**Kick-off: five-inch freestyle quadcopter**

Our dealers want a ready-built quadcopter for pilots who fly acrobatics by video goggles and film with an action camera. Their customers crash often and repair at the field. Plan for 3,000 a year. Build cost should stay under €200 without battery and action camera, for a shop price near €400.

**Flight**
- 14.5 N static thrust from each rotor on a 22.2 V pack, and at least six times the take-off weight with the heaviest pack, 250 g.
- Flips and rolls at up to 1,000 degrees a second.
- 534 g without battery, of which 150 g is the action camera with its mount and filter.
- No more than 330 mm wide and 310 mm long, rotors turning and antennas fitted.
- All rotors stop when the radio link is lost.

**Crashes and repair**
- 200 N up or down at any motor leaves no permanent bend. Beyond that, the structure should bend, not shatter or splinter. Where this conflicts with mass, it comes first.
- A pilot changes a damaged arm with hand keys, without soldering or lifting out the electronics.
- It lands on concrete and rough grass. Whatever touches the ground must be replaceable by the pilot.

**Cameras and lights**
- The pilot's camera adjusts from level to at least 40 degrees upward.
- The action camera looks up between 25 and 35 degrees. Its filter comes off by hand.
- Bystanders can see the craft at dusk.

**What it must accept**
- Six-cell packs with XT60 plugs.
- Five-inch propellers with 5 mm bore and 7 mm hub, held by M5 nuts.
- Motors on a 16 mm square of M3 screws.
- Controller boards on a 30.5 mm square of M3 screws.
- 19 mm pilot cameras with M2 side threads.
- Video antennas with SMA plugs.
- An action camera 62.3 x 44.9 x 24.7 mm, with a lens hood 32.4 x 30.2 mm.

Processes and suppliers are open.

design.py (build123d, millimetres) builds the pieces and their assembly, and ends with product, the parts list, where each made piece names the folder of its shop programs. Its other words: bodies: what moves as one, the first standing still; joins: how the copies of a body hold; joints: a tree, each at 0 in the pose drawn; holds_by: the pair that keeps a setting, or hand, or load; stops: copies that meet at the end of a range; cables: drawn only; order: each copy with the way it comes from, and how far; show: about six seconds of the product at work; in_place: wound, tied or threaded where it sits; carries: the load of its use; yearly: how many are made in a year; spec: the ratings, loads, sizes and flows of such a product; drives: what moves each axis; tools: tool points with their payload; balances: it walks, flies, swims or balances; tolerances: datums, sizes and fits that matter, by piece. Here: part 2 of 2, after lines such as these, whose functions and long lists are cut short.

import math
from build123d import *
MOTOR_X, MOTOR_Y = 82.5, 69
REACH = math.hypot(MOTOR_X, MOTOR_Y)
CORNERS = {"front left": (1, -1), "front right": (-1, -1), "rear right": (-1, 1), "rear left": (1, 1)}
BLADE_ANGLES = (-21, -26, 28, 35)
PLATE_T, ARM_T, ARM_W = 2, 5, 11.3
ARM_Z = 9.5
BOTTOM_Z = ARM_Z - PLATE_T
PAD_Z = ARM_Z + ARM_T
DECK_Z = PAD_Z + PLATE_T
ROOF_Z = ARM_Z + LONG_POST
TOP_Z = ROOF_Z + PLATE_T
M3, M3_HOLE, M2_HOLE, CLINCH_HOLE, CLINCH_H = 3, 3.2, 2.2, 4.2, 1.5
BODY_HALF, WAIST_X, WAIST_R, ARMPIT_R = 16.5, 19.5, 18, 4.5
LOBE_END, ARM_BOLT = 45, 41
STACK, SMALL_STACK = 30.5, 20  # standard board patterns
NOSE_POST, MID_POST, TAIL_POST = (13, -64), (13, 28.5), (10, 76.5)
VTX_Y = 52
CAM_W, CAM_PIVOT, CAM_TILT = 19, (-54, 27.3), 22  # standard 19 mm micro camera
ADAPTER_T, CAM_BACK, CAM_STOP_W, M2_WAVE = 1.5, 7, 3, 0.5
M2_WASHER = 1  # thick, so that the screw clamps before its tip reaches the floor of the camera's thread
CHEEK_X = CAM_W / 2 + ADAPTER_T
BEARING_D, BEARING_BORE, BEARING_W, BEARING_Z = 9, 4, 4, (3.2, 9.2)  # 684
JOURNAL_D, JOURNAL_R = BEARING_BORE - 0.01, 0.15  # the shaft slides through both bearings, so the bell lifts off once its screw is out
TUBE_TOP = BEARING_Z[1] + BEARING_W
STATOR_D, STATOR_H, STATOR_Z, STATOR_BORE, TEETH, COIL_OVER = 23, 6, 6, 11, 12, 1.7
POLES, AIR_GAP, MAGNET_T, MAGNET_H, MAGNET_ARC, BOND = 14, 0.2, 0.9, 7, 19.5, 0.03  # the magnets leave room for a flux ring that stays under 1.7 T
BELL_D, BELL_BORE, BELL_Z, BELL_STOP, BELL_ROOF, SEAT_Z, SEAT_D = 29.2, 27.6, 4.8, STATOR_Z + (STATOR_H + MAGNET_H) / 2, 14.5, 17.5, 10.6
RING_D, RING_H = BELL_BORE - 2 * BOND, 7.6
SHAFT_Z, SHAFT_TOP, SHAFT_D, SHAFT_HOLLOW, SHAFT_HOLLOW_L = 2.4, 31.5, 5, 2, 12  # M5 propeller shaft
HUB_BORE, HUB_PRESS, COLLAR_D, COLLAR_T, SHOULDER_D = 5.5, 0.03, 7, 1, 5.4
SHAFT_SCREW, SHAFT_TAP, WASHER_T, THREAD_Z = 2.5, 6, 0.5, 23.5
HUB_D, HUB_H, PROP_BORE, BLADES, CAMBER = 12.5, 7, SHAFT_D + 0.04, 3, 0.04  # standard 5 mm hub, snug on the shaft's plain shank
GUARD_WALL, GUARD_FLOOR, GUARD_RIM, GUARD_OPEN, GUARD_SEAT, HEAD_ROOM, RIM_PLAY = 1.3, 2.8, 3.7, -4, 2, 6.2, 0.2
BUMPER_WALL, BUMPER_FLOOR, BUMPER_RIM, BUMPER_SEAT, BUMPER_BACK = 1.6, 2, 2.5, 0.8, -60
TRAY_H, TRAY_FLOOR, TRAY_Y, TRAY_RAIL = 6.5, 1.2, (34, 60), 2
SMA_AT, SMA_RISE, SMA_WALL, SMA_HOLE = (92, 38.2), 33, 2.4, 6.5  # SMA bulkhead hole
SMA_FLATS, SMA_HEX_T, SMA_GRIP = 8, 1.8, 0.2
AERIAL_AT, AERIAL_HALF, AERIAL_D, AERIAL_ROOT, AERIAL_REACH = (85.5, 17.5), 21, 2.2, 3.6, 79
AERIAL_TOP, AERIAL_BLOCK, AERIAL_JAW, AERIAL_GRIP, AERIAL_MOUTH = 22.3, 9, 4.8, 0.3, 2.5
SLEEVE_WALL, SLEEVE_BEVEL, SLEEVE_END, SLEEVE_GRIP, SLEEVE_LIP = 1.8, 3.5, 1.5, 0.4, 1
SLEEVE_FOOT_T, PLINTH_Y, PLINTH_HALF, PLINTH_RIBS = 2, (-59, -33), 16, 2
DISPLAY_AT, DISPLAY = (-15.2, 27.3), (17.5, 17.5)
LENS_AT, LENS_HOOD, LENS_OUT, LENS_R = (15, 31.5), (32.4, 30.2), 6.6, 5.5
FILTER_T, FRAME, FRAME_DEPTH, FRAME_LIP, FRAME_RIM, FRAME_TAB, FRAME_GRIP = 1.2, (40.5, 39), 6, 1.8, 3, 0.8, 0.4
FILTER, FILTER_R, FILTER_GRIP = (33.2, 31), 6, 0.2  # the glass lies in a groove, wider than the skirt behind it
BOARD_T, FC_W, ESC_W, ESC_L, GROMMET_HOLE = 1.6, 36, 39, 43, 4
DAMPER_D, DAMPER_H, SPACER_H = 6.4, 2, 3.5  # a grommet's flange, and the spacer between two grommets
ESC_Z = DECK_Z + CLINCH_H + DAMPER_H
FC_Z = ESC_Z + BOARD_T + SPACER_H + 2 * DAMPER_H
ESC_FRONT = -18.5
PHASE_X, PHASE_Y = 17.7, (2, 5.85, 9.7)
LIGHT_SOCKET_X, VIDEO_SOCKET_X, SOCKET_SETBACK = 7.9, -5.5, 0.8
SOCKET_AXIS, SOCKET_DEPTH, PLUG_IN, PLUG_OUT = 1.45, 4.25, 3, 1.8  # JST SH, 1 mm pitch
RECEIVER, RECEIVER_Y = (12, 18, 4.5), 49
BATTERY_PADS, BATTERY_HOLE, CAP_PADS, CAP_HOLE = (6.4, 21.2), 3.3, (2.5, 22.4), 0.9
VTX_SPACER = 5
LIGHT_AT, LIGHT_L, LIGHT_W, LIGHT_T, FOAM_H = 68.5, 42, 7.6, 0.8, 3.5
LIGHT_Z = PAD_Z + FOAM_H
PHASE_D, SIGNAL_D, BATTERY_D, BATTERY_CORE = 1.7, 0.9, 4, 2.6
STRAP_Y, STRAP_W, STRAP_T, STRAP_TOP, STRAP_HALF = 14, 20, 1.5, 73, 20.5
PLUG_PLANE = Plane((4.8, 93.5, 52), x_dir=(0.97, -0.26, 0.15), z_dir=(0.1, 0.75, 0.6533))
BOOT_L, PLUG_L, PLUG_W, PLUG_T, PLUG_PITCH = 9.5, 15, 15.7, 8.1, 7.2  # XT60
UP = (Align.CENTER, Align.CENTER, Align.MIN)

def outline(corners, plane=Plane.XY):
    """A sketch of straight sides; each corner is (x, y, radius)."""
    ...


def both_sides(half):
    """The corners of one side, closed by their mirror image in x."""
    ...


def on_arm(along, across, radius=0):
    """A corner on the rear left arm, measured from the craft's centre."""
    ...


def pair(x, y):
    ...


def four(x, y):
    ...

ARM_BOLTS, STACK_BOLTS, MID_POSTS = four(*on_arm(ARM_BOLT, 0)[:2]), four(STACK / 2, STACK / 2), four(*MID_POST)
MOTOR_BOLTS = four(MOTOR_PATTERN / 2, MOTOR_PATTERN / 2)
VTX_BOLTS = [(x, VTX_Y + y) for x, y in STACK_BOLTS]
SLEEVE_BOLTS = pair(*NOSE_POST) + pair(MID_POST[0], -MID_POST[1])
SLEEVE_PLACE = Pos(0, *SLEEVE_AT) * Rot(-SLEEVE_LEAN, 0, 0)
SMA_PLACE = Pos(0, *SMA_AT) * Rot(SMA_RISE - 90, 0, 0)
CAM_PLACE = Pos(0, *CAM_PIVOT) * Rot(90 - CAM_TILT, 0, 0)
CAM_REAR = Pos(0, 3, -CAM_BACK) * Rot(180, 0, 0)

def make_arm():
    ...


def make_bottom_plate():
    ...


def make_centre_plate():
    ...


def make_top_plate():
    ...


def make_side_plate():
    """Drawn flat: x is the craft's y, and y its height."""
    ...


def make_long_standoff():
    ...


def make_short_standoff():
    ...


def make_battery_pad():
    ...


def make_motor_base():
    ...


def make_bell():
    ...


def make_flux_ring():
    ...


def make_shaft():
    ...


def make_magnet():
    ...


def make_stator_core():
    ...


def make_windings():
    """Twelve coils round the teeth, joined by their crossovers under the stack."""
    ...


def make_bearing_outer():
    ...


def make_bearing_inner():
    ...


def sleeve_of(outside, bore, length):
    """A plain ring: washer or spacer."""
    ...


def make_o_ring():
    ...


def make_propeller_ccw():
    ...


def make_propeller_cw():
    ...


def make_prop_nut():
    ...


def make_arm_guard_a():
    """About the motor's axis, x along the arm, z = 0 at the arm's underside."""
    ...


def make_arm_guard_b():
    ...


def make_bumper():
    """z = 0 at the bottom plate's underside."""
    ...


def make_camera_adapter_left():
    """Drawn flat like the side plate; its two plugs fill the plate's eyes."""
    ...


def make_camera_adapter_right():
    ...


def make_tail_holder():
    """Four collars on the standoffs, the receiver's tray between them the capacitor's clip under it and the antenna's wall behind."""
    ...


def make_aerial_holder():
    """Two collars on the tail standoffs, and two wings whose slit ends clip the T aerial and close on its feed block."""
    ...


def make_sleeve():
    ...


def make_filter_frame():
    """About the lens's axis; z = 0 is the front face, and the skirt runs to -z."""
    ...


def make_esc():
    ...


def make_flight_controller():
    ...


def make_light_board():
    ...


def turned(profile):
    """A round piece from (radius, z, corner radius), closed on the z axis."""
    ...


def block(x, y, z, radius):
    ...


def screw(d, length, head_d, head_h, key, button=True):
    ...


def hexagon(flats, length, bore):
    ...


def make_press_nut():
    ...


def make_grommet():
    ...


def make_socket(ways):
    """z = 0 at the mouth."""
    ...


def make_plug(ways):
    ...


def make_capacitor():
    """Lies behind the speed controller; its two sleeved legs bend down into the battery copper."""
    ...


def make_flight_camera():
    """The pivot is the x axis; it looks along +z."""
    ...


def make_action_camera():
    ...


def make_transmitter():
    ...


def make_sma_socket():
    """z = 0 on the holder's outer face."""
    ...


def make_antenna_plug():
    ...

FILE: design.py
def make_antenna():
    return turned([(3, 12.5, 0), (3, 21, 0), (2.5, 22.5, 0), (2.5, 28, 0), (1.8, 29, 0), (1.8, 47, 0), (2.8, 47, 0.5), (2.8, 51.5, 0), (8.4, 51.5, 1),
                   (8.4, 53.2, 0), (8.1, 53.4, 0), (8.4, 53.6, 0), (8.4, 58.5, 1.2)])


def make_aerial():
    """A T dipole along z, with its feed block in the middle."""
    half = [(3, AERIAL_BLOCK - 1, 1), (AERIAL_ROOT / 2, AERIAL_BLOCK, 0), (AERIAL_ROOT / 2, AERIAL_HALF + 1, 0), (AERIAL_D / 2, AERIAL_HALF + 2, 0), (AERIAL_D / 2, AERIAL_REACH - 5, 0), (1.6, AERIAL_REACH - 5, 0), (1.6, AERIAL_REACH, 0.8)]
    return turned([(r, -z, c) for r, z, c in half[::-1]] + half)


def plug_section(shrink):
    w, t = PLUG_W / 2 - shrink, PLUG_T / 2 - shrink
    return [(w, -t, 0.5), (w, t, 0.5), (2.6 - w, t, 0.5), (-w, t - 2.6, 0.5), (-w, 2.6 - t, 0.5), (2.6 - w, -t, 0.5)]


def make_battery_plug():
    with BuildPart() as plug:
        extrude(outline(plug_section(0), Plane.XY.offset(BOOT_L)), PLUG_L)
        extrude(outline(plug_section(-0.4), Plane.XY.offset(BOOT_L)), 1.5)
        extrude(outline(plug_section(0.8), Plane.XY.offset(BOOT_L + PLUG_L)), -8, mode=Mode.SUBTRACT)
        with Locations(*((x, 0, BOOT_L) for x in (PLUG_PITCH / 2, -PLUG_PITCH / 2))):
            Cylinder(1.75, PLUG_L - 1, align=UP)
    return plug.part


def make_plug_boot():
    with BuildPart() as boot:
        loft([outline(plug_section(0.5)), outline(plug_section(0), Plane.XY.offset(BOOT_L))])
        with Locations(*((0, 0, z) for z in (2, 4, 6))):
            add(extrude(outline(plug_section(-0.2)), 0.45, both=True, mode=Mode.PRIVATE))
        with Locations(*pair(PLUG_PITCH / 2, 0)):
            Cylinder(BATTERY_D / 2 + 0.1, BOOT_L, align=UP, mode=Mode.SUBTRACT)
    return boot.part


def strap_loop(out):
    return both_sides([(BODY_HALF + 0.9 + out, ROOF_Z - out, 0.6 + out), (STRAP_HALF - STRAP_T + out, 52, 20 + out), (STRAP_HALF - STRAP_T + out, STRAP_TOP - STRAP_T + out, 17.5 + out)])


def make_strap():
    """Closed round the top plate; its round-ended flap lies over the left side."""
    with BuildPart() as strap:
        extrude(outline(strap_loop(2 * STRAP_T), Plane.XZ), STRAP_W / 2, both=True)
        with BuildSketch(Plane.YZ.offset(-8)):
            with Locations((0, STRAP_TOP)):
                SlotOverall(34, STRAP_W - 0.2, rotation=90)
        extrude(amount=40, mode=Mode.INTERSECT)
        extrude(outline(strap_loop(STRAP_T), Plane.XZ), STRAP_W / 2, both=True)
        extrude(outline(strap_loop(0), Plane.XZ), STRAP_W, both=True, mode=Mode.SUBTRACT)
    return strap.part


def make_buckle():
    with BuildPart() as buckle:
        with BuildLine() as wire:
            FilletPolyline(*four(STRAP_T / 2 + 0.85, STRAP_W / 2 + 0.85), radius=1, close=True)
        with BuildSketch(Plane(origin=wire.line @ 0, z_dir=wire.line % 0)):
            Circle(0.75)
        sweep(path=wire.line)
    return buckle.part


def make_tape_band():
    """Wound round the arm and the motor leads; x runs along the arm, z = 0 on its top face."""
    with BuildPart() as band:
        for skin, mode in ((0.2, Mode.ADD), (0, Mode.SUBTRACT)):
            w = ARM_W / 2 + skin
            extrude(outline(both_sides([(w, -ARM_T - skin, 0), (w, FOAM_H - 0.3 + skin, 1.5 + skin)]), Plane.YZ), 3.2, both=True, mode=mode)
    return band.part


def make_lead_sleeve():
    with BuildPart() as sleeve:
        with BuildSketch(Plane.YZ):
            SlotOverall(3 * PHASE_D + 1.9, PHASE_D + 1.7)
            SlotOverall(3 * PHASE_D + 0.7, PHASE_D + 0.5, mode=Mode.SUBTRACT)
        extrude(amount=3, both=True)
    return sleeve.part


# ---------------------------------------------------------------- places
def arm_point(corner, along, across, z):
    x, y, _ = on_arm(along, across)
    return (corner[0] * x, corner[1] * y, z)


def arm_place(corner, along, across, z):
    return Pos(arm_point(corner, along, across, z)) * Rot(0, 0, math.degrees(math.atan2(corner[1] * MOTOR_Y, corner[0] * MOTOR_X)))


QUAD = list(CORNERS.values())
MOTORS = [arm_place(c, REACH, 0, PAD_Z) for c in QUAD]
ROTORS = [Pos(a * MOTOR_X, b * MOTOR_Y, PAD_Z) * Rot(0, 0, turn) for (a, b), turn in zip(QUAD, BLADE_ANGLES)]
LIGHTS = [arm_place(c, LIGHT_AT, 0, LIGHT_Z) for c in QUAD]
FLIP = Rot(180, 0, 0)
ON_EDGE = Location(Plane.YZ)
FACING = SLEEVE_PLACE * Location(Plane.XZ)
VTX_Z = ARM_Z + VTX_SPACER
RECEIVER_AT = (0, RECEIVER_Y, ROOF_Z - TRAY_H)
SOCKET_MOUTH, ESC_MOUTH, LIGHT_PLUG = FC_W / 2 - SOCKET_SETBACK, ESC_FRONT + SOCKET_SETBACK, LIGHT_AT - LIGHT_L / 2 + SOCKET_SETBACK
ESC_ABOVE, FC_BELOW, FC_ABOVE, VTX_ABOVE = ESC_Z + BOARD_T + SOCKET_AXIS, FC_Z - SOCKET_AXIS, FC_Z + BOARD_T + SOCKET_AXIS, VTX_Z + BOARD_T + SOCKET_AXIS
VTX_SOCKET = (-6, VTX_Y + 12.3)
CAM_SOCKET = CAM_PLACE * CAM_REAR
CHEEKS = [Pos(s * (CHEEK_X + PLATE_T), *CAM_PIVOT) * Rot(0, s * 90, 0) for s in (1, -1)]


def mouth(x, y, z, way):
    """A plug's place at its socket; its leads leave along y, that way."""
    return Pos(x, y, z) * Rot(-90 * way, 0, 0)


# The sockets' mouths. On the flight controller: camera and four lights, video and receiver, and the harness to the speed controller.
THREE_WAY = [mouth(0, -SOCKET_MOUTH, FC_ABOVE, -1), *(mouth(a * LIGHT_SOCKET_X, b * SOCKET_MOUTH, FC_ABOVE, b) for a, b in QUAD)]
FOUR_WAY, FIVE_WAY = mouth(VIDEO_SOCKET_X, SOCKET_MOUTH, FC_BELOW, 1), mouth(0, SOCKET_MOUTH, FC_ABOVE, 1)
EIGHT_WAY = [mouth(0, -SOCKET_MOUTH, FC_BELOW, -1), mouth(0, ESC_MOUTH, ESC_ABOVE, -1)]
LIGHT_IN, LIGHT_OUT = ([place * Rot(0, 0, turn) * mouth(0, LIGHT_L / 2 - SOCKET_SETBACK, LIGHT_T + SOCKET_AXIS, 1) for place in LIGHTS] for turn in (90, -90))
VTX_MOUTH = mouth(*VTX_SOCKET, VTX_ABOVE, -1)


if __name__ == "__main__":
    arm, side_plate, long_post, short_post = make_arm(), make_side_plate(), make_long_standoff(), make_short_standoff()
    base, bell, ring, shaft, magnet = make_motor_base(), make_bell(), make_flux_ring(), make_shaft(), make_magnet()
    core, windings, outer, inner = make_stator_core(), make_windings(), make_bearing_outer(), make_bearing_inner()
    ccw, cw, prop_nut, guard_a, guard_b = make_propeller_ccw(), make_propeller_cw(), make_prop_nut(), make_arm_guard_a(), make_arm_guard_b()
    m3 = {length: screw(M3, length, 5.7, 1.65, 2) for length in (8, 10, 12, 14, 30)}
    shaft_screw, camera_screw = screw(SHAFT_SCREW, 5, 4.7, 1.4, 1.5), screw(2, 8, 3.8, 2, 1.5, button=False)
    o_ring, washer, press_nut, nut, grommet = make_o_ring(), sleeve_of(6.5, 2.7, WASHER_T), make_press_nut(), hexagon(5.5, 2.4, M3), make_grommet()
    spacer, vtx_spacer = sleeve_of(DAMPER_D, 3.1, SPACER_H), sleeve_of(5, M3_HOLE, VTX_SPACER)
    light, foam, band, lead_sleeve = make_light_board(), block(22, 3.2, FOAM_H, 0.2), make_tape_band(), make_lead_sleeve()
    lock_nut, camera_washer, wave_washer = hexagon(5.5, 4, M3), sleeve_of(5, M2_HOLE, M2_WASHER), sleeve_of(5, M2_HOLE, M2_WAVE)
    plug, socket = ({ways: make(ways) for ways in (3, 4, 5, 8)} for make in (make_plug, make_socket))
    assembly = Compound(children=[
        Pos(0, 0, BOTTOM_Z) * make_bottom_plate(),  # Bottom plate-1
        Pos(0, 0, PAD_Z) * Rot(180, 0, 0) * arm,  # Arm-1
        Pos(0, 0, ARM_Z) * Rot(0, 0, 180) * arm,  # Arm-2
        Pos(0, 0, PAD_Z) * Rot(0, 180, 0) * arm,  # Arm-3
        Pos(0, 0, ARM_Z) * arm,  # Arm-4
        Pos(0, 0, PAD_Z) * make_centre_plate(),  # Centre plate-1
        Pos(0, 0, ROOF_Z) * make_top_plate(),  # Top plate-1
        *[Pos(x, 0, 0) * ON_EDGE * side_plate for x in (CHEEK_X, -CHEEK_X - PLATE_T)],  # Side plate
        *[Pos(x, y, ARM_Z) * long_post for x, y in pair(*NOSE_POST) + pair(*TAIL_POST)],  # Long standoff
        *[Pos(x, y, DECK_Z) * short_post for x, y in MID_POSTS],  # Short standoff
        *[Pos(x, y, DECK_Z) * press_nut for x, y in ARM_BOLTS + STACK_BOLTS],  # Press nut
        *[Pos(x, y, BOTTOM_Z) * FLIP * m3[12] for x, y in ARM_BOLTS],  # Arm screw
        *[Pos(x, y, BOTTOM_Z) * FLIP * m3[30] for x, y in STACK_BOLTS],  # Stack screw
        *[Pos(x, y, BOTTOM_Z) * FLIP * m3[14] for x, y in MID_POSTS],  # Root screw
        *[Pos(x, y, BOTTOM_Z - seat) * FLIP * m3[8] for spot, seat in ((NOSE_POST, BUMPER_SEAT), (TAIL_POST, 0)) for x, y in pair(*spot)],  # Bottom screw
        *[Pos(x, y, TOP_Z) * m3[8] for x, y in pair(*MID_POST) + pair(*TAIL_POST)],  # Top screw
        *[Pos(x, y, TOP_Z + SLEEVE_FOOT_T) * m3[10] for x, y in SLEEVE_BOLTS],  # Sleeve screw
        Pos(0, 0, BOTTOM_Z) * make_bumper(),  # Bumper-1
        *[place * Pos(0, 0, -ARM_T) * guard_a for place in MOTORS[1::2]],  # Arm guard A
        *[place * Pos(0, 0, -ARM_T) * guard_b for place in MOTORS[::2]],  # Arm guard B
        *[place * Pos(x, y, -ARM_T - GUARD_SEAT) * FLIP * m3[10] for place in MOTORS for x, y in MOTOR_BOLTS],  # Motor screw
        *[place * base for place in MOTORS],  # Motor base
        *[place * Pos(0, 0, STATOR_Z) * core for place in MOTORS],  # Stator core
        *[place * Pos(0, 0, STATOR_Z) * windings for place in MOTORS],  # Stator windings
        *[place * Pos(0, 0, z) * outer for place in MOTORS for z in BEARING_Z],  # Bearing outer ring
        *[place * Pos(0, 0, z) * inner for place in ROTORS for z in BEARING_Z],  # Bearing inner ring
        *[place * bell for place in ROTORS],  # Bell
        *[place * Pos(0, 0, BELL_STOP - RING_H) * ring for place in ROTORS],  # Flux ring
        *[place * Rot(0, 0, 360 / POLES * k) * Pos(0, 0, BELL_STOP - MAGNET_H) * magnet for place in ROTORS for k in range(POLES)],  # Magnet
        *[place * shaft for place in ROTORS],  # Shaft
        *[place * Pos(0, 0, (SHAFT_Z + BEARING_Z[0]) / 2) * o_ring for place in ROTORS],  # O-ring
        *[place * Pos(0, 0, SHAFT_Z - WASHER_T) * washer for place in ROTORS],  # Shaft washer
        *[place * Pos(0, 0, SHAFT_Z - WASHER_T) * FLIP * shaft_screw for place in ROTORS],  # Shaft screw
        *[place * Pos(0, 0, SEAT_Z) * ccw for place in ROTORS[::2]],  # Propeller CCW
        *[place * Pos(0, 0, SEAT_Z) * cw for place in ROTORS[1::2]],  # Propeller CW
        *[place * Pos(0, 0, SEAT_Z + HUB_H) * prop_nut for place in ROTORS],  # Propeller nut
        Pos(0, 0, ESC_Z) * make_esc(),  # Speed controller-1
        Pos(0, 0, 0) * make_capacitor(),  # Capacitor-1
        *[Pos(x, y, ESC_Z + BOARD_T + DAMPER_H) * spacer for x, y in STACK_BOLTS],  # Stack spacer
        Pos(0, 0, FC_Z) * make_flight_controller(),  # Flight controller-1
        *[Pos(x, y, z) * grommet for z in (FC_Z, ESC_Z) for x, y in STACK_BOLTS],  # Grommet
        *[Pos(x, y, FC_Z + BOARD_T + DAMPER_H) * nut for x, y in STACK_BOLTS],  # Stack nut
        *[place * light for place in LIGHTS],  # Light board
        *[arm_place(c, LIGHT_AT - 1.5, -0.9, PAD_Z) * foam for c in QUAD],  # Foam tape
        *[arm_place(c, 51.5, 0, PAD_Z) * band for c in QUAD],  # Tape band
        *[arm_place(c, REACH - 17.5, 0, PAD_Z + 1.7) * lead_sleeve for c in QUAD],  # Lead sleeve
        *[Pos(x, y, BOTTOM_Z) * FLIP * m3[14] for x, y in VTX_BOLTS],  # Transmitter screw
        *[Pos(x, y, ARM_Z) * vtx_spacer for x, y in VTX_BOLTS],  # Transmitter spacer
        Pos(0, VTX_Y, VTX_Z) * make_transmitter(),  # Video transmitter-1
        *[Pos(x, y, VTX_Z + BOARD_T) * lock_nut for x, y in VTX_BOLTS],  # Transmitter nut
        Pos(0, 0, 0) * make_aerial_holder(),  # Aerial holder-1
        Pos(0, *AERIAL_AT) * Rot(0, 90, 0) * make_aerial(),  # Receiver aerial-1
        Pos(0, 0, 0) * make_tail_holder(),  # Tail holder-1
        Pos(RECEIVER_AT) * block(*RECEIVER, 1),  # Receiver-1
        SMA_PLACE * make_sma_socket(),  # Antenna socket-1
        SMA_PLACE * hexagon(SMA_FLATS, SMA_HEX_T, 6.35),  # Antenna socket nut-1
        SMA_PLACE * make_antenna_plug(),  # Antenna plug-1
        SMA_PLACE * make_antenna(),  # Video antenna-1
        PLUG_PLANE.location * make_battery_plug(),  # Battery plug-1
        PLUG_PLANE.location * make_plug_boot(),  # Plug boot-1
        Pos(CHEEK_X, 0, 0) * ON_EDGE * make_camera_adapter_left(),  # Camera adapter left-1
        Pos(-CHEEK_X, 0, 0) * ON_EDGE * make_camera_adapter_right(),  # Camera adapter right-1
        CAM_PLACE * make_flight_camera(),  # Flight camera-1
        CAM_PLACE * turned([(4.9, 12.6, 0), (4.9, 13.2, 0), (2.5, 14, 8)]),  # Flight camera lens-1
        *[place * camera_washer for place in CHEEKS],  # Camera washer
        *[place * Pos(0, 0, M2_WASHER) * wave_washer for place in CHEEKS],  # Camera wave washer
        *[place * Pos(0, 0, M2_WASHER + M2_WAVE) * camera_screw for place in CHEEKS],  # Camera screw
        VTX_MOUTH * socket[4],  # Transmitter socket-1
        *[place * socket[3] for place in THREE_WAY + LIGHT_IN + LIGHT_OUT],  # Three-way socket
        FOUR_WAY * socket[4],  # Four-way socket-1
        FIVE_WAY * socket[5],  # Five-way socket-1
        *[place * socket[8] for place in EIGHT_WAY],  # Eight-way socket
        *[place * plug[3] for place in THREE_WAY + LIGHT_IN + [CAM_SOCKET]],  # Three-way plug
        *[place * plug[4] for place in (FOUR_WAY, VTX_MOUTH)],  # Four-way plug
        FIVE_WAY * plug[5],  # Five-way plug-1
        *[place * plug[8] for place in EIGHT_WAY],  # Eight-way plug
        Pos(0, 0, TOP_Z) * make_battery_pad(),  # Battery pad-1
        Pos(0, STRAP_Y, 0) * make_strap(),  # Battery strap-1
        Pos(STRAP_T / 2 - STRAP_HALF, STRAP_Y, 53.7) * make_buckle(),  # Strap buckle-1
        SLEEVE_PLACE * make_sleeve(),  # Camera sleeve-1
        SLEEVE_PLACE * make_action_camera(),  # Action camera-1

        FACING * Pos(*DISPLAY_AT, -SLEEVE_WALL - 0.6) * block(*DISPLAY, 0.6, 1),  # Action camera display-1
        FACING * Pos(*LENS_AT, LENS_OUT - 2) * turned([(9.5, 0, 0), (9.5, 1.4, 0), (7.5, 1.4, 0), (7, 0.8, 0), (3.5, 1.8, 10)]),  # Action camera lens-1
        FACING * Pos(*LENS_AT, LENS_OUT) * block(*FILTER, FILTER_T, FILTER_R),  # Filter-1
        FACING * Pos(*LENS_AT, LENS_OUT + FILTER_T + FRAME_LIP) * make_filter_frame(),  # Filter frame-1
    ])


# ---------------------------------------------------------------- wiring
def cable(d, colour, points, first="frame"):
    """A silicone lead on a spline through the points."""
    spots = [Vector(p) for p in points]
    way = Edge.make_spline(spots)
    ways = [way.tangent_at(spot) for spot in spots]
    return {"d": d, "finish": colour + " plastic", "through": [[first if k == 0 else "frame", [round(v, 2) for v in p], [round(v, 3) for v in w]] for k, (p, w) in enumerate(zip(spots, ways))]}


def phase_leads(corner):
    """From the windings along the arm, in a tight bundle round the stack spacer, clear of the battery joints, and out to their pads."""
    leads = []
    for k, (lane, by_nut, ring, high) in enumerate(((-3.7, -4.3, 5.2, 24.3), (1.9, 4.2, 5.2, 26.1), (3.7, 6, 6.8, 25.2))):
        bunch, middle = (k - 1) * (PHASE_D + 0.1), STACK / 2
        run = [(REACH - 8.5, bunch, 3.5), (REACH - 14, bunch, 1.8), (REACH - 21, bunch, 1.7), (REACH - 30, lane, 1.3), (60, lane, 1.3), (54, lane, 1.9), (48.5, lane, 2.3), (ARM_BOLT, by_nut, 3.8)]
        turns = [(middle + ring * math.cos(math.radians(a)), middle + ring * math.sin(math.radians(a)), high) for a in (90, 135, 175, 225)]
        inside = [*turns, (PHASE_X - 3, PHASE_Y[2 - k] + (0.1, 1, 1.2)[k], (23.7, 24.5, 24.2)[k]), (PHASE_X, PHASE_Y[2 - k], ESC_Z + BOARD_T + PHASE_D / 2)]
        leads.append(cable(PHASE_D, "#9a9ca0", [arm_point(corner, u, v, PAD_Z + z) for u, v, z in run] + [(corner[0] * x, corner[1] * y, z) for x, y, z in inside]))
    return leads


def harness(colours, points, across=(1, 0, 0), first="frame"):
    """Leads side by side, at the 1 mm pitch of their plugs."""
    return [cable(SIGNAL_D, colour, [Vector(p) + Vector(across) * (k - (len(colours) - 1) / 2) for p in points], first) for k, colour in enumerate(colours)]


def light_leads(corner):
    """Three twisted leads from an arm's light board to the flight controller."""
    a, b = corner
    start, end = Vector(arm_point(corner, LIGHT_PLUG - PLUG_OUT, 0, LIGHT_Z + LIGHT_T + SOCKET_AXIS)), Vector(a * LIGHT_SOCKET_X, b * (SOCKET_MOUTH + PLUG_OUT), FC_ABOVE)
    way = Spline(start, (a * 26, b * 23, 22.5), (a * 19, b * 22.5, 28), (a * 12, b * 23.8, 31.6), end, tangents=((-a * MOTOR_X, -b * MOTOR_Y, 0), (-a * 0.3, -b, 0)))
    leads = []
    for k, colour in enumerate(("red", "yellow", "black")):
        points = []
        for step in range(11):
            t, turn = step / 10, math.radians(120 * k + 55 * step)
            side = (way % t).cross(Vector(0, 0, 1)).normalized()
            points.append(way @ t + (side * math.cos(turn) + side.cross(way % t) * math.sin(turn)) * 0.55)
        leads.append(cable(SIGNAL_D, colour, points))
    return leads


def battery_lead(side, colour):
    """Its stripped end is bent down, tinned and soldered through the board; the insulation begins at the board's edge."""
    x, y, high = side * BATTERY_PADS[0], BATTERY_PADS[1], ESC_Z + BOARD_T + BATTERY_D / 2
    edge = (x, ESC_FRONT + ESC_L, high)
    tinned = {"d": BATTERY_CORE, "finish": "tin", "through": [["frame", [x, y, ESC_Z], [0, 0, 1]], ["frame", list(edge), [0, 1, 0]]]}
    at_plug = [PLUG_PLANE.from_local_coords((side * PLUG_PITCH / 2, 0, z)) for z in (-1, BOOT_L / 4, BOOT_L / 2, BOOT_L)]
    run = [(side * 7, 30, high - 0.3), (side * 7.6, 38, high - 0.6), (side * 7, 48, 25), (side * 4.5, 62, 29.5), (side * 2.1, 74, 35), (side * 2.1, 80, 39.8), (side * 2.6 + 1.8, 86, 45.6)]
    return [tinned, cable(BATTERY_D, colour, [edge, *run, *at_plug])]


def copies(name, *numbers):
    return [f"{name}-{n}" for n in numbers]


def bought(name, material, finish, grams, **more):
    return {"bought": name, "material": material, "finish": finish, "grams": grams, **more}


def thread(d, pitch, start, end, male=False):
    return {"male": male, "d": d, "pitch": pitch, "from": list(start), "to": list(end)}


def put(pieces, way=(0, 0, 1), travel=40):
    return {"put": pieces, "from": [round(v, 4) for v in way], "travel": travel}


def rotor_copies(k):
    prop = f"Propeller {'CCW' if k % 2 else 'CW'}-{(k + 1) // 2}"
    return [f"{name}-{k}" for name in ("Bell", "Flux ring", "Shaft", "O-ring", "Shaft washer", "Shaft screw", "Propeller nut")] + [prop] + magnets(k) + copies("Bearing inner ring", 2 * k - 1, 2 * k)


def magnets(k):
    return copies("Magnet", *range(POLES * (k - 1) + 1, POLES * k + 1))


def motor_steps(k):
    """The rotor is balanced with putty in the bell before it goes in."""
    bearing = [[f"Bearing outer ring-{n}", f"Bearing inner ring-{n}"] for n in (2 * k - 1, 2 * k)]
    return [{"group": f"rotor {k}", "steps": [{"put": [f"Bell-{k}"]}, put([f"Flux ring-{k}"], BELOW, 15), put(magnets(k), BELOW, 15), put([f"Shaft-{k}"], BELOW)]},
            {"group": f"motor {k}", "steps": [{"put": [f"Motor base-{k}"]}, put(bearing[0], BELOW, 15), put(bearing[1], travel=15), put([f"Stator core-{k}", f"Stator windings-{k}"], travel=15),
                                              put([f"@rotor {k}"]), *(put([f"{name}-{k}"], BELOW, 15) for name in ("O-ring", "Shaft washer", "Shaft screw"))]}]


FOUR, BELOW, LEFT, RIGHT, FORE, AFT = (1, 2, 3, 4), (0, 0, -1), (1, 0, 0), (-1, 0, 0), (0, -1, 0), (0, 1, 0)
SMA_OUT, LENS_WAY = Plane(SMA_PLACE).z_dir, Plane(FACING).z_dir
SOCKETS_ABOVE, SOCKETS_BELOW = copies("Three-way socket", *range(1, 6)) + ["Five-way socket-1"], ["Four-way socket-1", "Eight-way socket-1"]
LOCKED = [*((f"{name} screw-{k}", f"{tapped}-{k}") for k in FOUR for name, tapped in (("Shaft", "Shaft"), ("Arm", "Press nut"), ("Root", "Short standoff"), ("Bottom", "Long standoff"))),
          *zip(copies("Stack screw", *FOUR), copies("Press nut", 5, 6, 7, 8)), *((f"Motor screw-{n}", f"Motor base-{(n + 3) // 4}") for n in range(1, 17)),
          *zip(copies("Top screw", *FOUR), copies("Short standoff", 4, 3) + copies("Long standoff", 3, 4)),
          *zip(copies("Sleeve screw", *FOUR), copies("Long standoff", 1, 2) + copies("Short standoff", 1, 2))]
ROTOR_NAMES = [f"{name} rotor" for name in CORNERS]
PLATE = {"material": "aluminium 7075-T6", "finish": "black anodised"}
ORANGE, SMOKE = {"material": "TPU", "finish": "#ff9410 plastic"}, {"material": "PC", "finish": "clear dark grey plastic"}
STATOR, CAMERA, ACTION = "wound stator 2306, 12 slots, 1700 KV, 25.2 V 35 A", "FPV camera 19 x 19, 2.1 mm lens, 5 V 0.6 W", "action camera HERO7 with its own cell"
ANTENNA, STRAP, PLUG = "antenna 5.8 GHz with SMA plug", "hook-and-loop strap 20 x 250 with buckle", "battery plug XT60H with boot, 60 A"
TRANSMITTER, SMA_PITCH = "video transmitter 5.8 GHz 36 x 36, 7 to 28 V 6 W", 25.4 / 36

product = {
    "name": "5-inch FPV freestyle quadcopter",
    "yearly": 3000,
    "pieces": {
        "Bottom plate": {"folder": "bottom_plate", **PLATE},
        "Centre plate": {"folder": "centre_plate", **PLATE},
        "Top plate": {"folder": "top_plate", **PLATE},
        "Side plate": {"folder": "side_plate", **PLATE},
        "Arm": {"folder": "arm", **PLATE},
        "Long standoff": {"folder": "long_standoff", "material": "aluminium 6061-T6", "finish": "black anodised"},
        "Short standoff": {"folder": "short_standoff", "material": "aluminium 6061-T6", "finish": "black anodised"},
        "Motor base": {"folder": "motor_base", "material": "aluminium 7075-T6", "finish": "grey anodised"},
        "Bell": {"folder": "bell", "material": "aluminium 7075-T6", "finish": "grey anodised"},
        "Flux ring": {"folder": "flux_ring", "material": "mild steel S235", "finish": "zinc steel"},
        "Shaft": {"folder": "shaft", "material": "alloy steel 42CrMo4", "finish": "nickel"},
        "Propeller CCW": {"folder": "propeller_ccw", **SMOKE},
        "Propeller CW": {"folder": "propeller_cw", **SMOKE},
        "Arm guard A": {"folder": "arm_guard_a", **ORANGE},
        "Arm guard B": {"folder": "arm_guard_b", **ORANGE},
        "Bumper": {"folder": "bumper", **ORANGE},
        "Camera adapter left": {"folder": "camera_adapter_left", **ORANGE},
        "Camera adapter right": {"folder": "camera_adapter_right", **ORANGE},
        "Tail holder": {"folder": "tail_holder", **ORANGE},
        "Aerial holder": {"folder": "aerial_holder", **ORANGE},
        "Filter frame": {"folder": "filter_frame", **ORANGE},
        "Camera sleeve": {"folder": "camera_sleeve", "material": "TPU", "finish": "#303134 plastic"},
        "Battery pad": {"folder": "battery_pad", "material": "rubber EPDM", "finish": "black rubber"},
        "Speed controller": {"folder": "speed_controller", "material": "FR4", "finish": "#16305c plastic"},
        "Flight controller": {"folder": "flight_controller", "material": "FR4", "finish": "#1c4a8c plastic"},
        "Light board": {"folder": "light_board", "material": "FR4", "finish": "white plastic"},
        "Stator core": bought(STATOR, "electrical steel", "grey steel", 6.5),
        "Stator windings": bought(STATOR, "copper", "copper", 6.5),
        "Magnet": bought("arc magnet N52SH, 7 x 4.1 x 0.9", "neodymium", "nickel", 0.2),
        "Bearing outer ring": {"bought": "BEARING 684"},
        "Bearing inner ring": {"bought": "BEARING 684"},
        "O-ring": {"bought": "ORING 4x1"},
        "Shaft washer": bought("washer 2.7 x 6.5 x 0.5", "brass", "brass", 0.1),
        "Shaft screw": {"bought": "ISO7380 M2.5x5"},
        # All four shafts have right-hand threads: the bell drives the propeller by friction, and the nut's insert locks it.
        "Propeller nut": bought("flanged nylon-insert lock nut M5, aluminium", "aluminium", "gold", 0.7, threads=[thread(5, 0.8, (0, 0, 0), (0, 0, 6.3))]),
        "Press nut": {"bought": "CLINCH M3"},
        "Arm screw": {"bought": "ISO7380 M3x12", "finish": "blackened steel"},
        "Stack screw": {"bought": "ISO7380 M3x30", "finish": "nickel"},
        "Root screw": {"bought": "ISO7380 M3x14", "finish": "blackened steel"},
        "Bottom screw": {"bought": "ISO7380 M3x8", "finish": "blackened steel"},
        "Top screw": {"bought": "ISO7380 M3x8", "finish": "nickel"},
        "Sleeve screw": {"bought": "ISO7380 M3x10", "finish": "nickel"},
        "Motor screw": {"bought": "ISO7380 M3x10", "finish": "blackened steel"},
        "Transmitter screw": {"bought": "ISO7380 M3x14", "finish": "blackened steel"},
        "Camera screw": {"bought": "ISO4762 M2x8", "finish": "blackened steel"},
        "Camera washer": bought("washer 2.2 x 5 x 1", "steel", "blackened steel", 0.12),
        "Camera wave washer": {"bought": "DIN137 M2", "finish": "blackened steel"},
        "Stack nut": bought("nylon hexagon nut M3", "PA6", "black plastic", 0.06, threads=[thread(3, 0.5, (0, 0, 0), (0, 0, 2.4))]),
        "Transmitter nut": {"bought": "ISO10511 M3", "finish": "blackened steel"},
        "Transmitter spacer": bought("nylon spacer 5 x 3.2 x 5", "PA6", "black plastic", 0.07),
        "Stack spacer": bought("silicone damping spacer M3 x 3.5", "silicone", "#1565e0 plastic", 0.1),
        "Grommet": bought("silicone damping grommet M3 for a 4 mm hole", "silicone", "#1565e0 plastic", 0.12),
        "Capacitor": bought("low-ESR capacitor 470 uF 35 V, 10 x 16, sleeved legs", "aluminium", "black plastic", 2.3),
        "Foam tape": bought("double-sided foam tape, 22 long", "foam", "black rubber", 0.05),
        "Tape band": bought("PVC insulating tape", "PVC", "black plastic", 0.1, flexible=True),
        "Lead sleeve": bought("heat-shrink sleeve 6 long", "rubber", "red plastic", 0.1),
        "Video transmitter": bought(TRANSMITTER, "FR4", "#1a2740 plastic", 10.8),
        "Transmitter socket": bought(TRANSMITTER, "PA6", "white plastic", 0.2),
        **{f"{name}-way {half}": bought(f"JST SH {half}, {ways} ways", "PA6", "white plastic", grams * ways)
           for name, ways in (("Three", 3), ("Four", 4), ("Five", 5), ("Eight", 8)) for half, grams in (("socket", 0.025), ("plug", 0.02))},
        "Receiver": bought("radio receiver 900 MHz, 5 V 0.5 W, sleeved", "FR4", "black plastic", 1.5),
        "Receiver aerial": bought("T dipole aerial 900 MHz", "PVC", "black plastic", 3.4),
        "Antenna socket": bought("SMA bulkhead socket on its pigtail", "brass", "gold", 2.6, threads=[thread(6.35, SMA_PITCH, (0, 0, -SMA_WALL), (0, 0, 8.5), male=True)]),
        "Antenna socket nut": bought("SMA panel nut 1/4-36", "brass", "gold", 0.4, threads=[thread(6.35, SMA_PITCH, (0, 0, 0), (0, 0, 1.8))]),
        "Antenna plug": bought(ANTENNA, "brass", "gold", 2.5, threads=[thread(6.35, SMA_PITCH, (0, 0, 3.5), (0, 0, 8.5))]),
        "Video antenna": bought(ANTENNA, "ABS", "black plastic", 4.5),
        "Battery plug": bought(PLUG, "PA6", "#f7cb35 plastic", 3.6),
        "Plug boot": bought(PLUG, "PA6", "#7c828c plastic", 0.7),
        "Flight camera": bought(CAMERA, "ABS", "#262628 plastic", 7.5, threads=[thread(2, 0.4, (s * CAM_W / 2, 0, 0), (s * (CAM_W / 2 - 4), 0, 0)) for s in (1, -1)]),
        "Flight camera lens": bought(CAMERA, "glass", "#0a241f plastic", 0.5),
        "Battery strap": bought(STRAP, "fabric", "#18181a plastic", 4.5),
        "Strap buckle": bought(STRAP, "steel", "nickel", 0.7),
        "Action camera": bought(ACTION, "PC", "#2a2c30 plastic", 112),
        "Action camera display": bought(ACTION, "glass", "#e4e6ea plastic", 1),
        "Action camera lens": bought(ACTION, "glass", "black plastic", 3),
        "Filter": bought("ND8 filter glass 33.2 x 31 x 1.2", "glass", "#7c7f8c plastic", 3),
    },
    "bodies": {
        "frame": ["Bottom plate-1"],
        **{name: rotor_copies(k) for k, name in zip(FOUR, ROTOR_NAMES)},
        "camera": ["Flight camera-1", "Flight camera lens-1", "Camera screw-1", "Camera screw-2", "Three-way plug-10"],
    },
    "joins": [
        *([f"Press nut-{n}", "Centre plate-1", "press"] for n in range(1, 9)),
        *([f"Bearing outer ring-{n}", f"Motor base-{(n + 1) // 2}", "press"] for n in range(1, 9)),
        *([screw_copy, tapped, "glue"] for screw_copy, tapped in LOCKED),  # medium thread lock, which a key undoes
        *([f"{a}-{k}", f"{b}-{k}", how] for k in FOUR for a, b, how in (("Stator core", "Motor base", "glue"), ("Flux ring", "Bell", "glue"), ("Shaft", "Bell", "press"),
                                                                         ("Foam tape", "Arm", "glue"), ("Light board", "Foam tape", "glue"), ("Tape band", "Arm", "glue"))),
        *([magnet_copy, f"Flux ring-{k}", "glue"] for k in FOUR for magnet_copy in magnets(k)),
        *([f"Long standoff-{n}", holder, "press"] for n in (3, 4) for holder in ("Aerial holder-1", "Tail holder-1")),
        *([f"Short standoff-{n}", "Tail holder-1", "press"] for n in (3, 4)),
        *([socket_copy, "Flight controller-1", "solder"] for socket_copy in SOCKETS_ABOVE + SOCKETS_BELOW),
        *([f"Three-way socket-{first + k}", f"Light board-{k}", "solder"] for k in FOUR for first in (5, 9)),
        ["Eight-way socket-2", "Speed controller-1", "solder"],
        *([f"{name}-way plug-{n}", f"{name}-way socket-{n}", "press"] for name, count in (("Three", 9), ("Four", 1), ("Five", 1), ("Eight", 2)) for n in range(1, count + 1)),  # friction locks, which a finger undoes
        ["Three-way plug-10", "Flight camera-1", "press"],
        ["Four-way plug-2", "Transmitter socket-1", "press"],
        ["Capacitor-1", "Speed controller-1", "solder"],
        ["Capacitor-1", "Tail holder-1", "snap"],
        ["Receiver-1", "Tail holder-1", "clamp"],
        ["Receiver aerial-1", "Aerial holder-1", "snap"],
        ["Battery pad-1", "Top plate-1", "glue"],
        ["Battery strap-1", "Top plate-1", "tie"],  # looped through its buckle and closed by hook and loop
        *([f"{camera} {glass}-1", f"{camera}-1", "glue"] for camera, glass in (("Flight camera", "lens"), ("Action camera", "lens"), ("Action camera", "display"))),
        ["Action camera-1", "Camera sleeve-1", "snap"],
        ["Filter-1", "Filter frame-1", "snap"],
        ["Filter frame-1", "Action camera-1", "press"],
    ],
    "joints": [
        *({"name": name, "type": "hinge", "on": "frame", "moves": name, "at": [a * MOTOR_X, b * MOTOR_Y, PAD_Z + STATOR_Z], "axis": [0, 0, 1]} for name, (a, b) in zip(ROTOR_NAMES, QUAD)),
        # The two side screws are slackened to set the tilt and then drawn tight on their locking washers.
        {"name": "camera tilt", "type": "hinge", "on": "frame", "moves": "camera", "at": [0, *CAM_PIVOT], "axis": [-1, 0, 0], "range": [-CAM_TILT, 45 - CAM_TILT],
         "holds_by": ["Flight camera-1", "Camera adapter left-1"]},
    ],
    "stops": [{"joint": "camera tilt", "at": -CAM_TILT, "between": ["Flight camera-1", "Camera adapter left-1"]},
              {"joint": "camera tilt", "at": 45 - CAM_TILT, "between": ["Flight camera-1", "Top plate-1"]}],
    # 1700 KV is 5.6 mN m an ampere: 0.11 N m at 20 A, 0.2 N m at 35 A; 30,000 rpm under load.
    "drives": [{"joint": name, "by": [f"Stator core-{k}", magnets(k)[0]], "rated": 0.11, "peak": 0.2, "speed": 180000, "brake": False} for k, name in zip(FOUR, ROTOR_NAMES)],
    "tools": [{"on": "Battery pad-1", "at": [0, STRAP_Y, 60], "payload_kg": 0.25}],
    "balances": True,
    # Rails. Battery 22.2 V (six cells, strapped on by the pilot): XT60 and 12 AWG to the speed controller, 60 A lasting, 140 A in bursts.
    #   Each motor: one channel of 100 A transistors, three 20 AWG leads, 20 A rated and 35 A at most; commutated from back-EMF, braked electrically.
    #   3.3 V, 0.6 A from the speed controller's converter: its four motor controllers and the current amplifier.
    # The main feed has no fuse; a suppressor diode and the capacitor take its surges, and the flight controller warns of current and low cells.
    #   22.2 V, 1 A, fused at 2 A: eight-way harness to the flight controller, with four motor signals, current and telemetry; from there four-way to the video transmitter.
    #   5 V, 2.5 A from the flight controller's converter: flight camera (three-way, 0.12 A), four light boards (three-way, 0.42 A each).
    #   4.8 V, 0.35 A through a diode each from that 5 V or from USB: receiver (five-way, 0.1 A) and the 3.3 V regulator. USB feeds nothing else.
    #   3.3 V on the flight controller: processor, two gyros, barometer, log memory and on-screen display.
    #   The action camera runs on its own cell and has no lead.
    #   Stop: disarming or loss of the radio link cuts all four drives, and so does pulling the XT60.
    "cables": [
        *battery_lead(1, "red"), *battery_lead(-1, "black"),
        *(lead for corner in QUAD for lead in phase_leads(corner) + light_leads(corner)),
        *harness(("green", "white", "white", "white", "white", "yellow", "black", "red"),
                 [(0, ESC_MOUTH - PLUG_OUT, ESC_ABOVE), (0, -25.5, ESC_ABOVE - 1.1), (0, -28, ESC_ABOVE - 0.1), (0, -29, (ESC_ABOVE + FC_BELOW) / 2),
                  (0, -28, FC_BELOW + 0.1), (0, -25.5, FC_BELOW + 1.1), (0, -SOCKET_MOUTH - PLUG_OUT, FC_BELOW)]),
        *harness(("red", "yellow", "black"), [(CAM_SOCKET * Pos(0, 0, PLUG_OUT)).position, (0, -39.5, 24.7), (0, -34.5, 25), (0, -30.5, 30), (0, -25, FC_ABOVE), (0, -SOCKET_MOUTH - PLUG_OUT, FC_ABOVE)], first="camera"),
        *harness(("red", "black", "yellow", "green"), [(VIDEO_SOCKET_X, SOCKET_MOUTH + PLUG_OUT, FC_BELOW), (-6, 22.5, 27.8), (-7.6, 27.5, 28.2), (-10, 36, 28.2), (-12, 44, 25.5),
                                                       (-10.5, 52, 21), (-6.7, 58.5, 18.2), (VTX_SOCKET[0], VTX_SOCKET[1] - PLUG_OUT, VTX_ABOVE)]),
        *harness(("yellow", "white", "black", "red"), [(0, SOCKET_MOUTH + PLUG_OUT, FC_ABOVE), (0, 25, 33.5), (0, 32, 36.3), (0, RECEIVER_AT[1] - RECEIVER[1] / 2, 37)]),
        cable(1.8, "black", [(5, VTX_Y + 17, VTX_Z + 3), (4.5, 72, 20), (2, 77, 26), Plane(SMA_PLACE).from_local_coords((0, 0, -SMA_WALL - 9)), Plane(SMA_PLACE).from_local_coords((0, 0, -SMA_WALL - 5))]),
        cable(1.1, "black", [(0, 58, 37), (0, 62.5, 35.5), (0, 66, 28.5), (-1.5, 72, 24), (-2.5, 79, 23), (-2, AERIAL_AT[0] - 2, AERIAL_AT[1] + 2.2)]),
    ],
    "order": [
        *(step for k in FOUR for step in motor_steps(k)),
        {"group": "centre", "steps": [{"put": ["Centre plate-1"]}, put(copies("Press nut", *range(1, 9)), travel=10)]},
        {"group": "controller", "steps": [{"put": ["Flight controller-1"]}, put(SOCKETS_ABOVE, travel=10), put(SOCKETS_BELOW, BELOW, 10), put(copies("Grommet", *FOUR), travel=10),
                                          put(["Four-way plug-1"], AFT, 5), put(["Eight-way plug-1"], FORE, 5)]},
        {"group": "drive board", "steps": [{"put": ["Speed controller-1"]}, put(["Eight-way socket-2", "Capacitor-1"], travel=10), put(copies("Grommet", 5, 6, 7, 8), travel=10)]},
        *({"group": f"light {k}", "steps": [{"put": [f"Light board-{k}"]}, put(copies("Three-way socket", 5 + k, 9 + k), travel=10)]} for k in FOUR),
        {"group": "tail", "steps": [{"put": ["Tail holder-1"]}, put(["Receiver-1"], travel=15), put(["Antenna socket-1"], -SMA_OUT, 20), put(["Antenna socket nut-1"], SMA_OUT, 15)]},
        {"group": "aerial", "steps": [{"put": ["Aerial holder-1"]}, put(["Receiver aerial-1"], BELOW, 15)]},
        {"group": "filter", "steps": [{"put": ["Filter frame-1"]}, put(["Filter-1"], -LENS_WAY, 10)]},
        {"group": "left cheek", "steps": [{"put": ["Side plate-1"]}, put(["Camera adapter left-1"], RIGHT, 10)]},
        {"group": "right cheek", "steps": [{"put": ["Side plate-2"]}, put(["Camera adapter right-1"], LEFT, 10)]},
        {"group": "cage", "steps": [{"put": ["Flight camera-1", "Flight camera lens-1"]}, put(["@left cheek"], LEFT, 15), put(["@right cheek"], RIGHT, 15),
                                    *(put([f"Camera {name}-{k}"], way, 15) for k, way in ((1, LEFT), (2, RIGHT)) for name in ("washer", "wave washer", "screw")),
                                    put(["Three-way plug-10"], Plane(CAM_SOCKET).z_dir, 5)]},
        {"put": ["Bottom plate-1"]},
        # The bottom plate lies in a nest, which also bears the first arm and locates it and the centre plate by their edges. With these screwed loosely,
        # each further arm slides in between the plates until its slot stops on the stack screw, and gets its own screw while it is held.
        put(["Arm-1"]), put(["@centre"]), put(["Arm screw-1", *copies("Stack screw", *FOUR)], BELOW),
        *(step for k, way in ((2, RIGHT), (3, RIGHT), (4, LEFT)) for step in (put([f"Arm-{k}"], way), put([f"Arm screw-{k}"], BELOW))),
        put(copies("Short standoff", *FOUR)), put(copies("Root screw", *FOUR), BELOW),
        put(["Bumper-1"], BELOW), put(copies("Long standoff", *FOUR)), put(copies("Bottom screw", *FOUR), BELOW),
        put(["@aerial"]), put(copies("Transmitter screw", *FOUR), BELOW), put(copies("Transmitter spacer", *FOUR)),
        put(["Video transmitter-1", "Transmitter socket-1"]), put(copies("Transmitter nut", *FOUR)),
        put(copies("Arm guard A", 1, 2) + copies("Arm guard B", 1, 2), BELOW),
        *(put([f"@motor {k}"]) for k in FOUR), put(copies("Motor screw", *range(1, 17)), BELOW),
        put(["@drive board"]),
        {"put": copies("Lead sleeve", *FOUR), "in_place": "threaded"},  # over the motor leads before these are soldered
        {"put": copies("Tape band", *FOUR), "in_place": "wound"},
        put(copies("Foam tape", *FOUR)), *(put([f"@light {k}"]) for k in FOUR),
        put(copies("Stack spacer", *FOUR)), put(["@controller"]), put(copies("Stack nut", *FOUR)),
        {"put": ["Eight-way plug-2"], "path": [[0, -4.5, 0], [28, 0, 0]]}, {"put": ["Four-way plug-2"], "path": [[0, -4, 0], [0, 0, 30]]},
        put(copies("Three-way plug", 1, 2, 3), FORE, 4), put(["Five-way plug-1", *copies("Three-way plug", 4, 5)], AFT, 4),
        *(put([f"Three-way plug-{5 + k}"], Plane(place).z_dir, 4) for k, place in zip(FOUR, LIGHT_IN)),
        put(["@tail"]), put(["@cage"]), put(["Top plate-1"]), put(copies("Top screw", *FOUR)), put(["Battery pad-1"]),
        put(["Battery plug-1", "Plug boot-1"], PLUG_PLANE.z_dir),  # it is on its leads from the speed controller's step on, and is drawn up through the tail holder
        put(["Antenna plug-1", "Video antenna-1"], SMA_OUT, 20),
        put(["Camera sleeve-1"]), put(copies("Sleeve screw", *FOUR), travel=12),
        {"put": ["Battery strap-1", "Strap buckle-1"], "in_place": "threaded"},
        put(["Action camera-1", "Action camera display-1", "Action camera lens-1"], LEFT, 70), put(["@filter"], LENS_WAY, 15),
        put(copies("Propeller CCW", 1, 2) + copies("Propeller CW", 1, 2)), put(copies("Propeller nut", *FOUR)),
    ],
    "show": [
        {"move": {"camera tilt": -15}, "seconds": 0.5},
        {"move": {"camera tilt": 12}, "seconds": 0.7},
        {"light": True, "seconds": 0.3},
        {"move": {name: 360 * way for name, way in zip(ROTOR_NAMES, (1, -1, 1, -1))}, "seconds": 1.5},
        {"move": {name: 3240 * way for name, way in zip(ROTOR_NAMES, (1, -1, 1, -1))}, "seconds": 3, "steady": True},
    ],
    # The shaft's seat in the bell stays tight at both limits: it bears the lock nut's running torque while the bell is held.
    "tolerances": {"Shaft": {"datums": [[SHOULDER_D / 2 - 0.3, 0, TUBE_TOP], [JOURNAL_D / 2, 0, BEARING_Z[1]]],
                             "features": [{"at": [(HUB_BORE + HUB_PRESS) / 2, 0, (BELL_ROOF + SEAT_Z) / 2], "size": "h6"}]}},
    "carries": [{"on": ["Battery pad-1"], "newtons": 19}],
    "spec": {
        "grams": 384 + 150,
        "volts": 22.2,
        "loads": [{"on": f"Motor base-{k}", "newtons": 14.5, "way": [0, 0, 1]} for k in FOUR],
    },
}
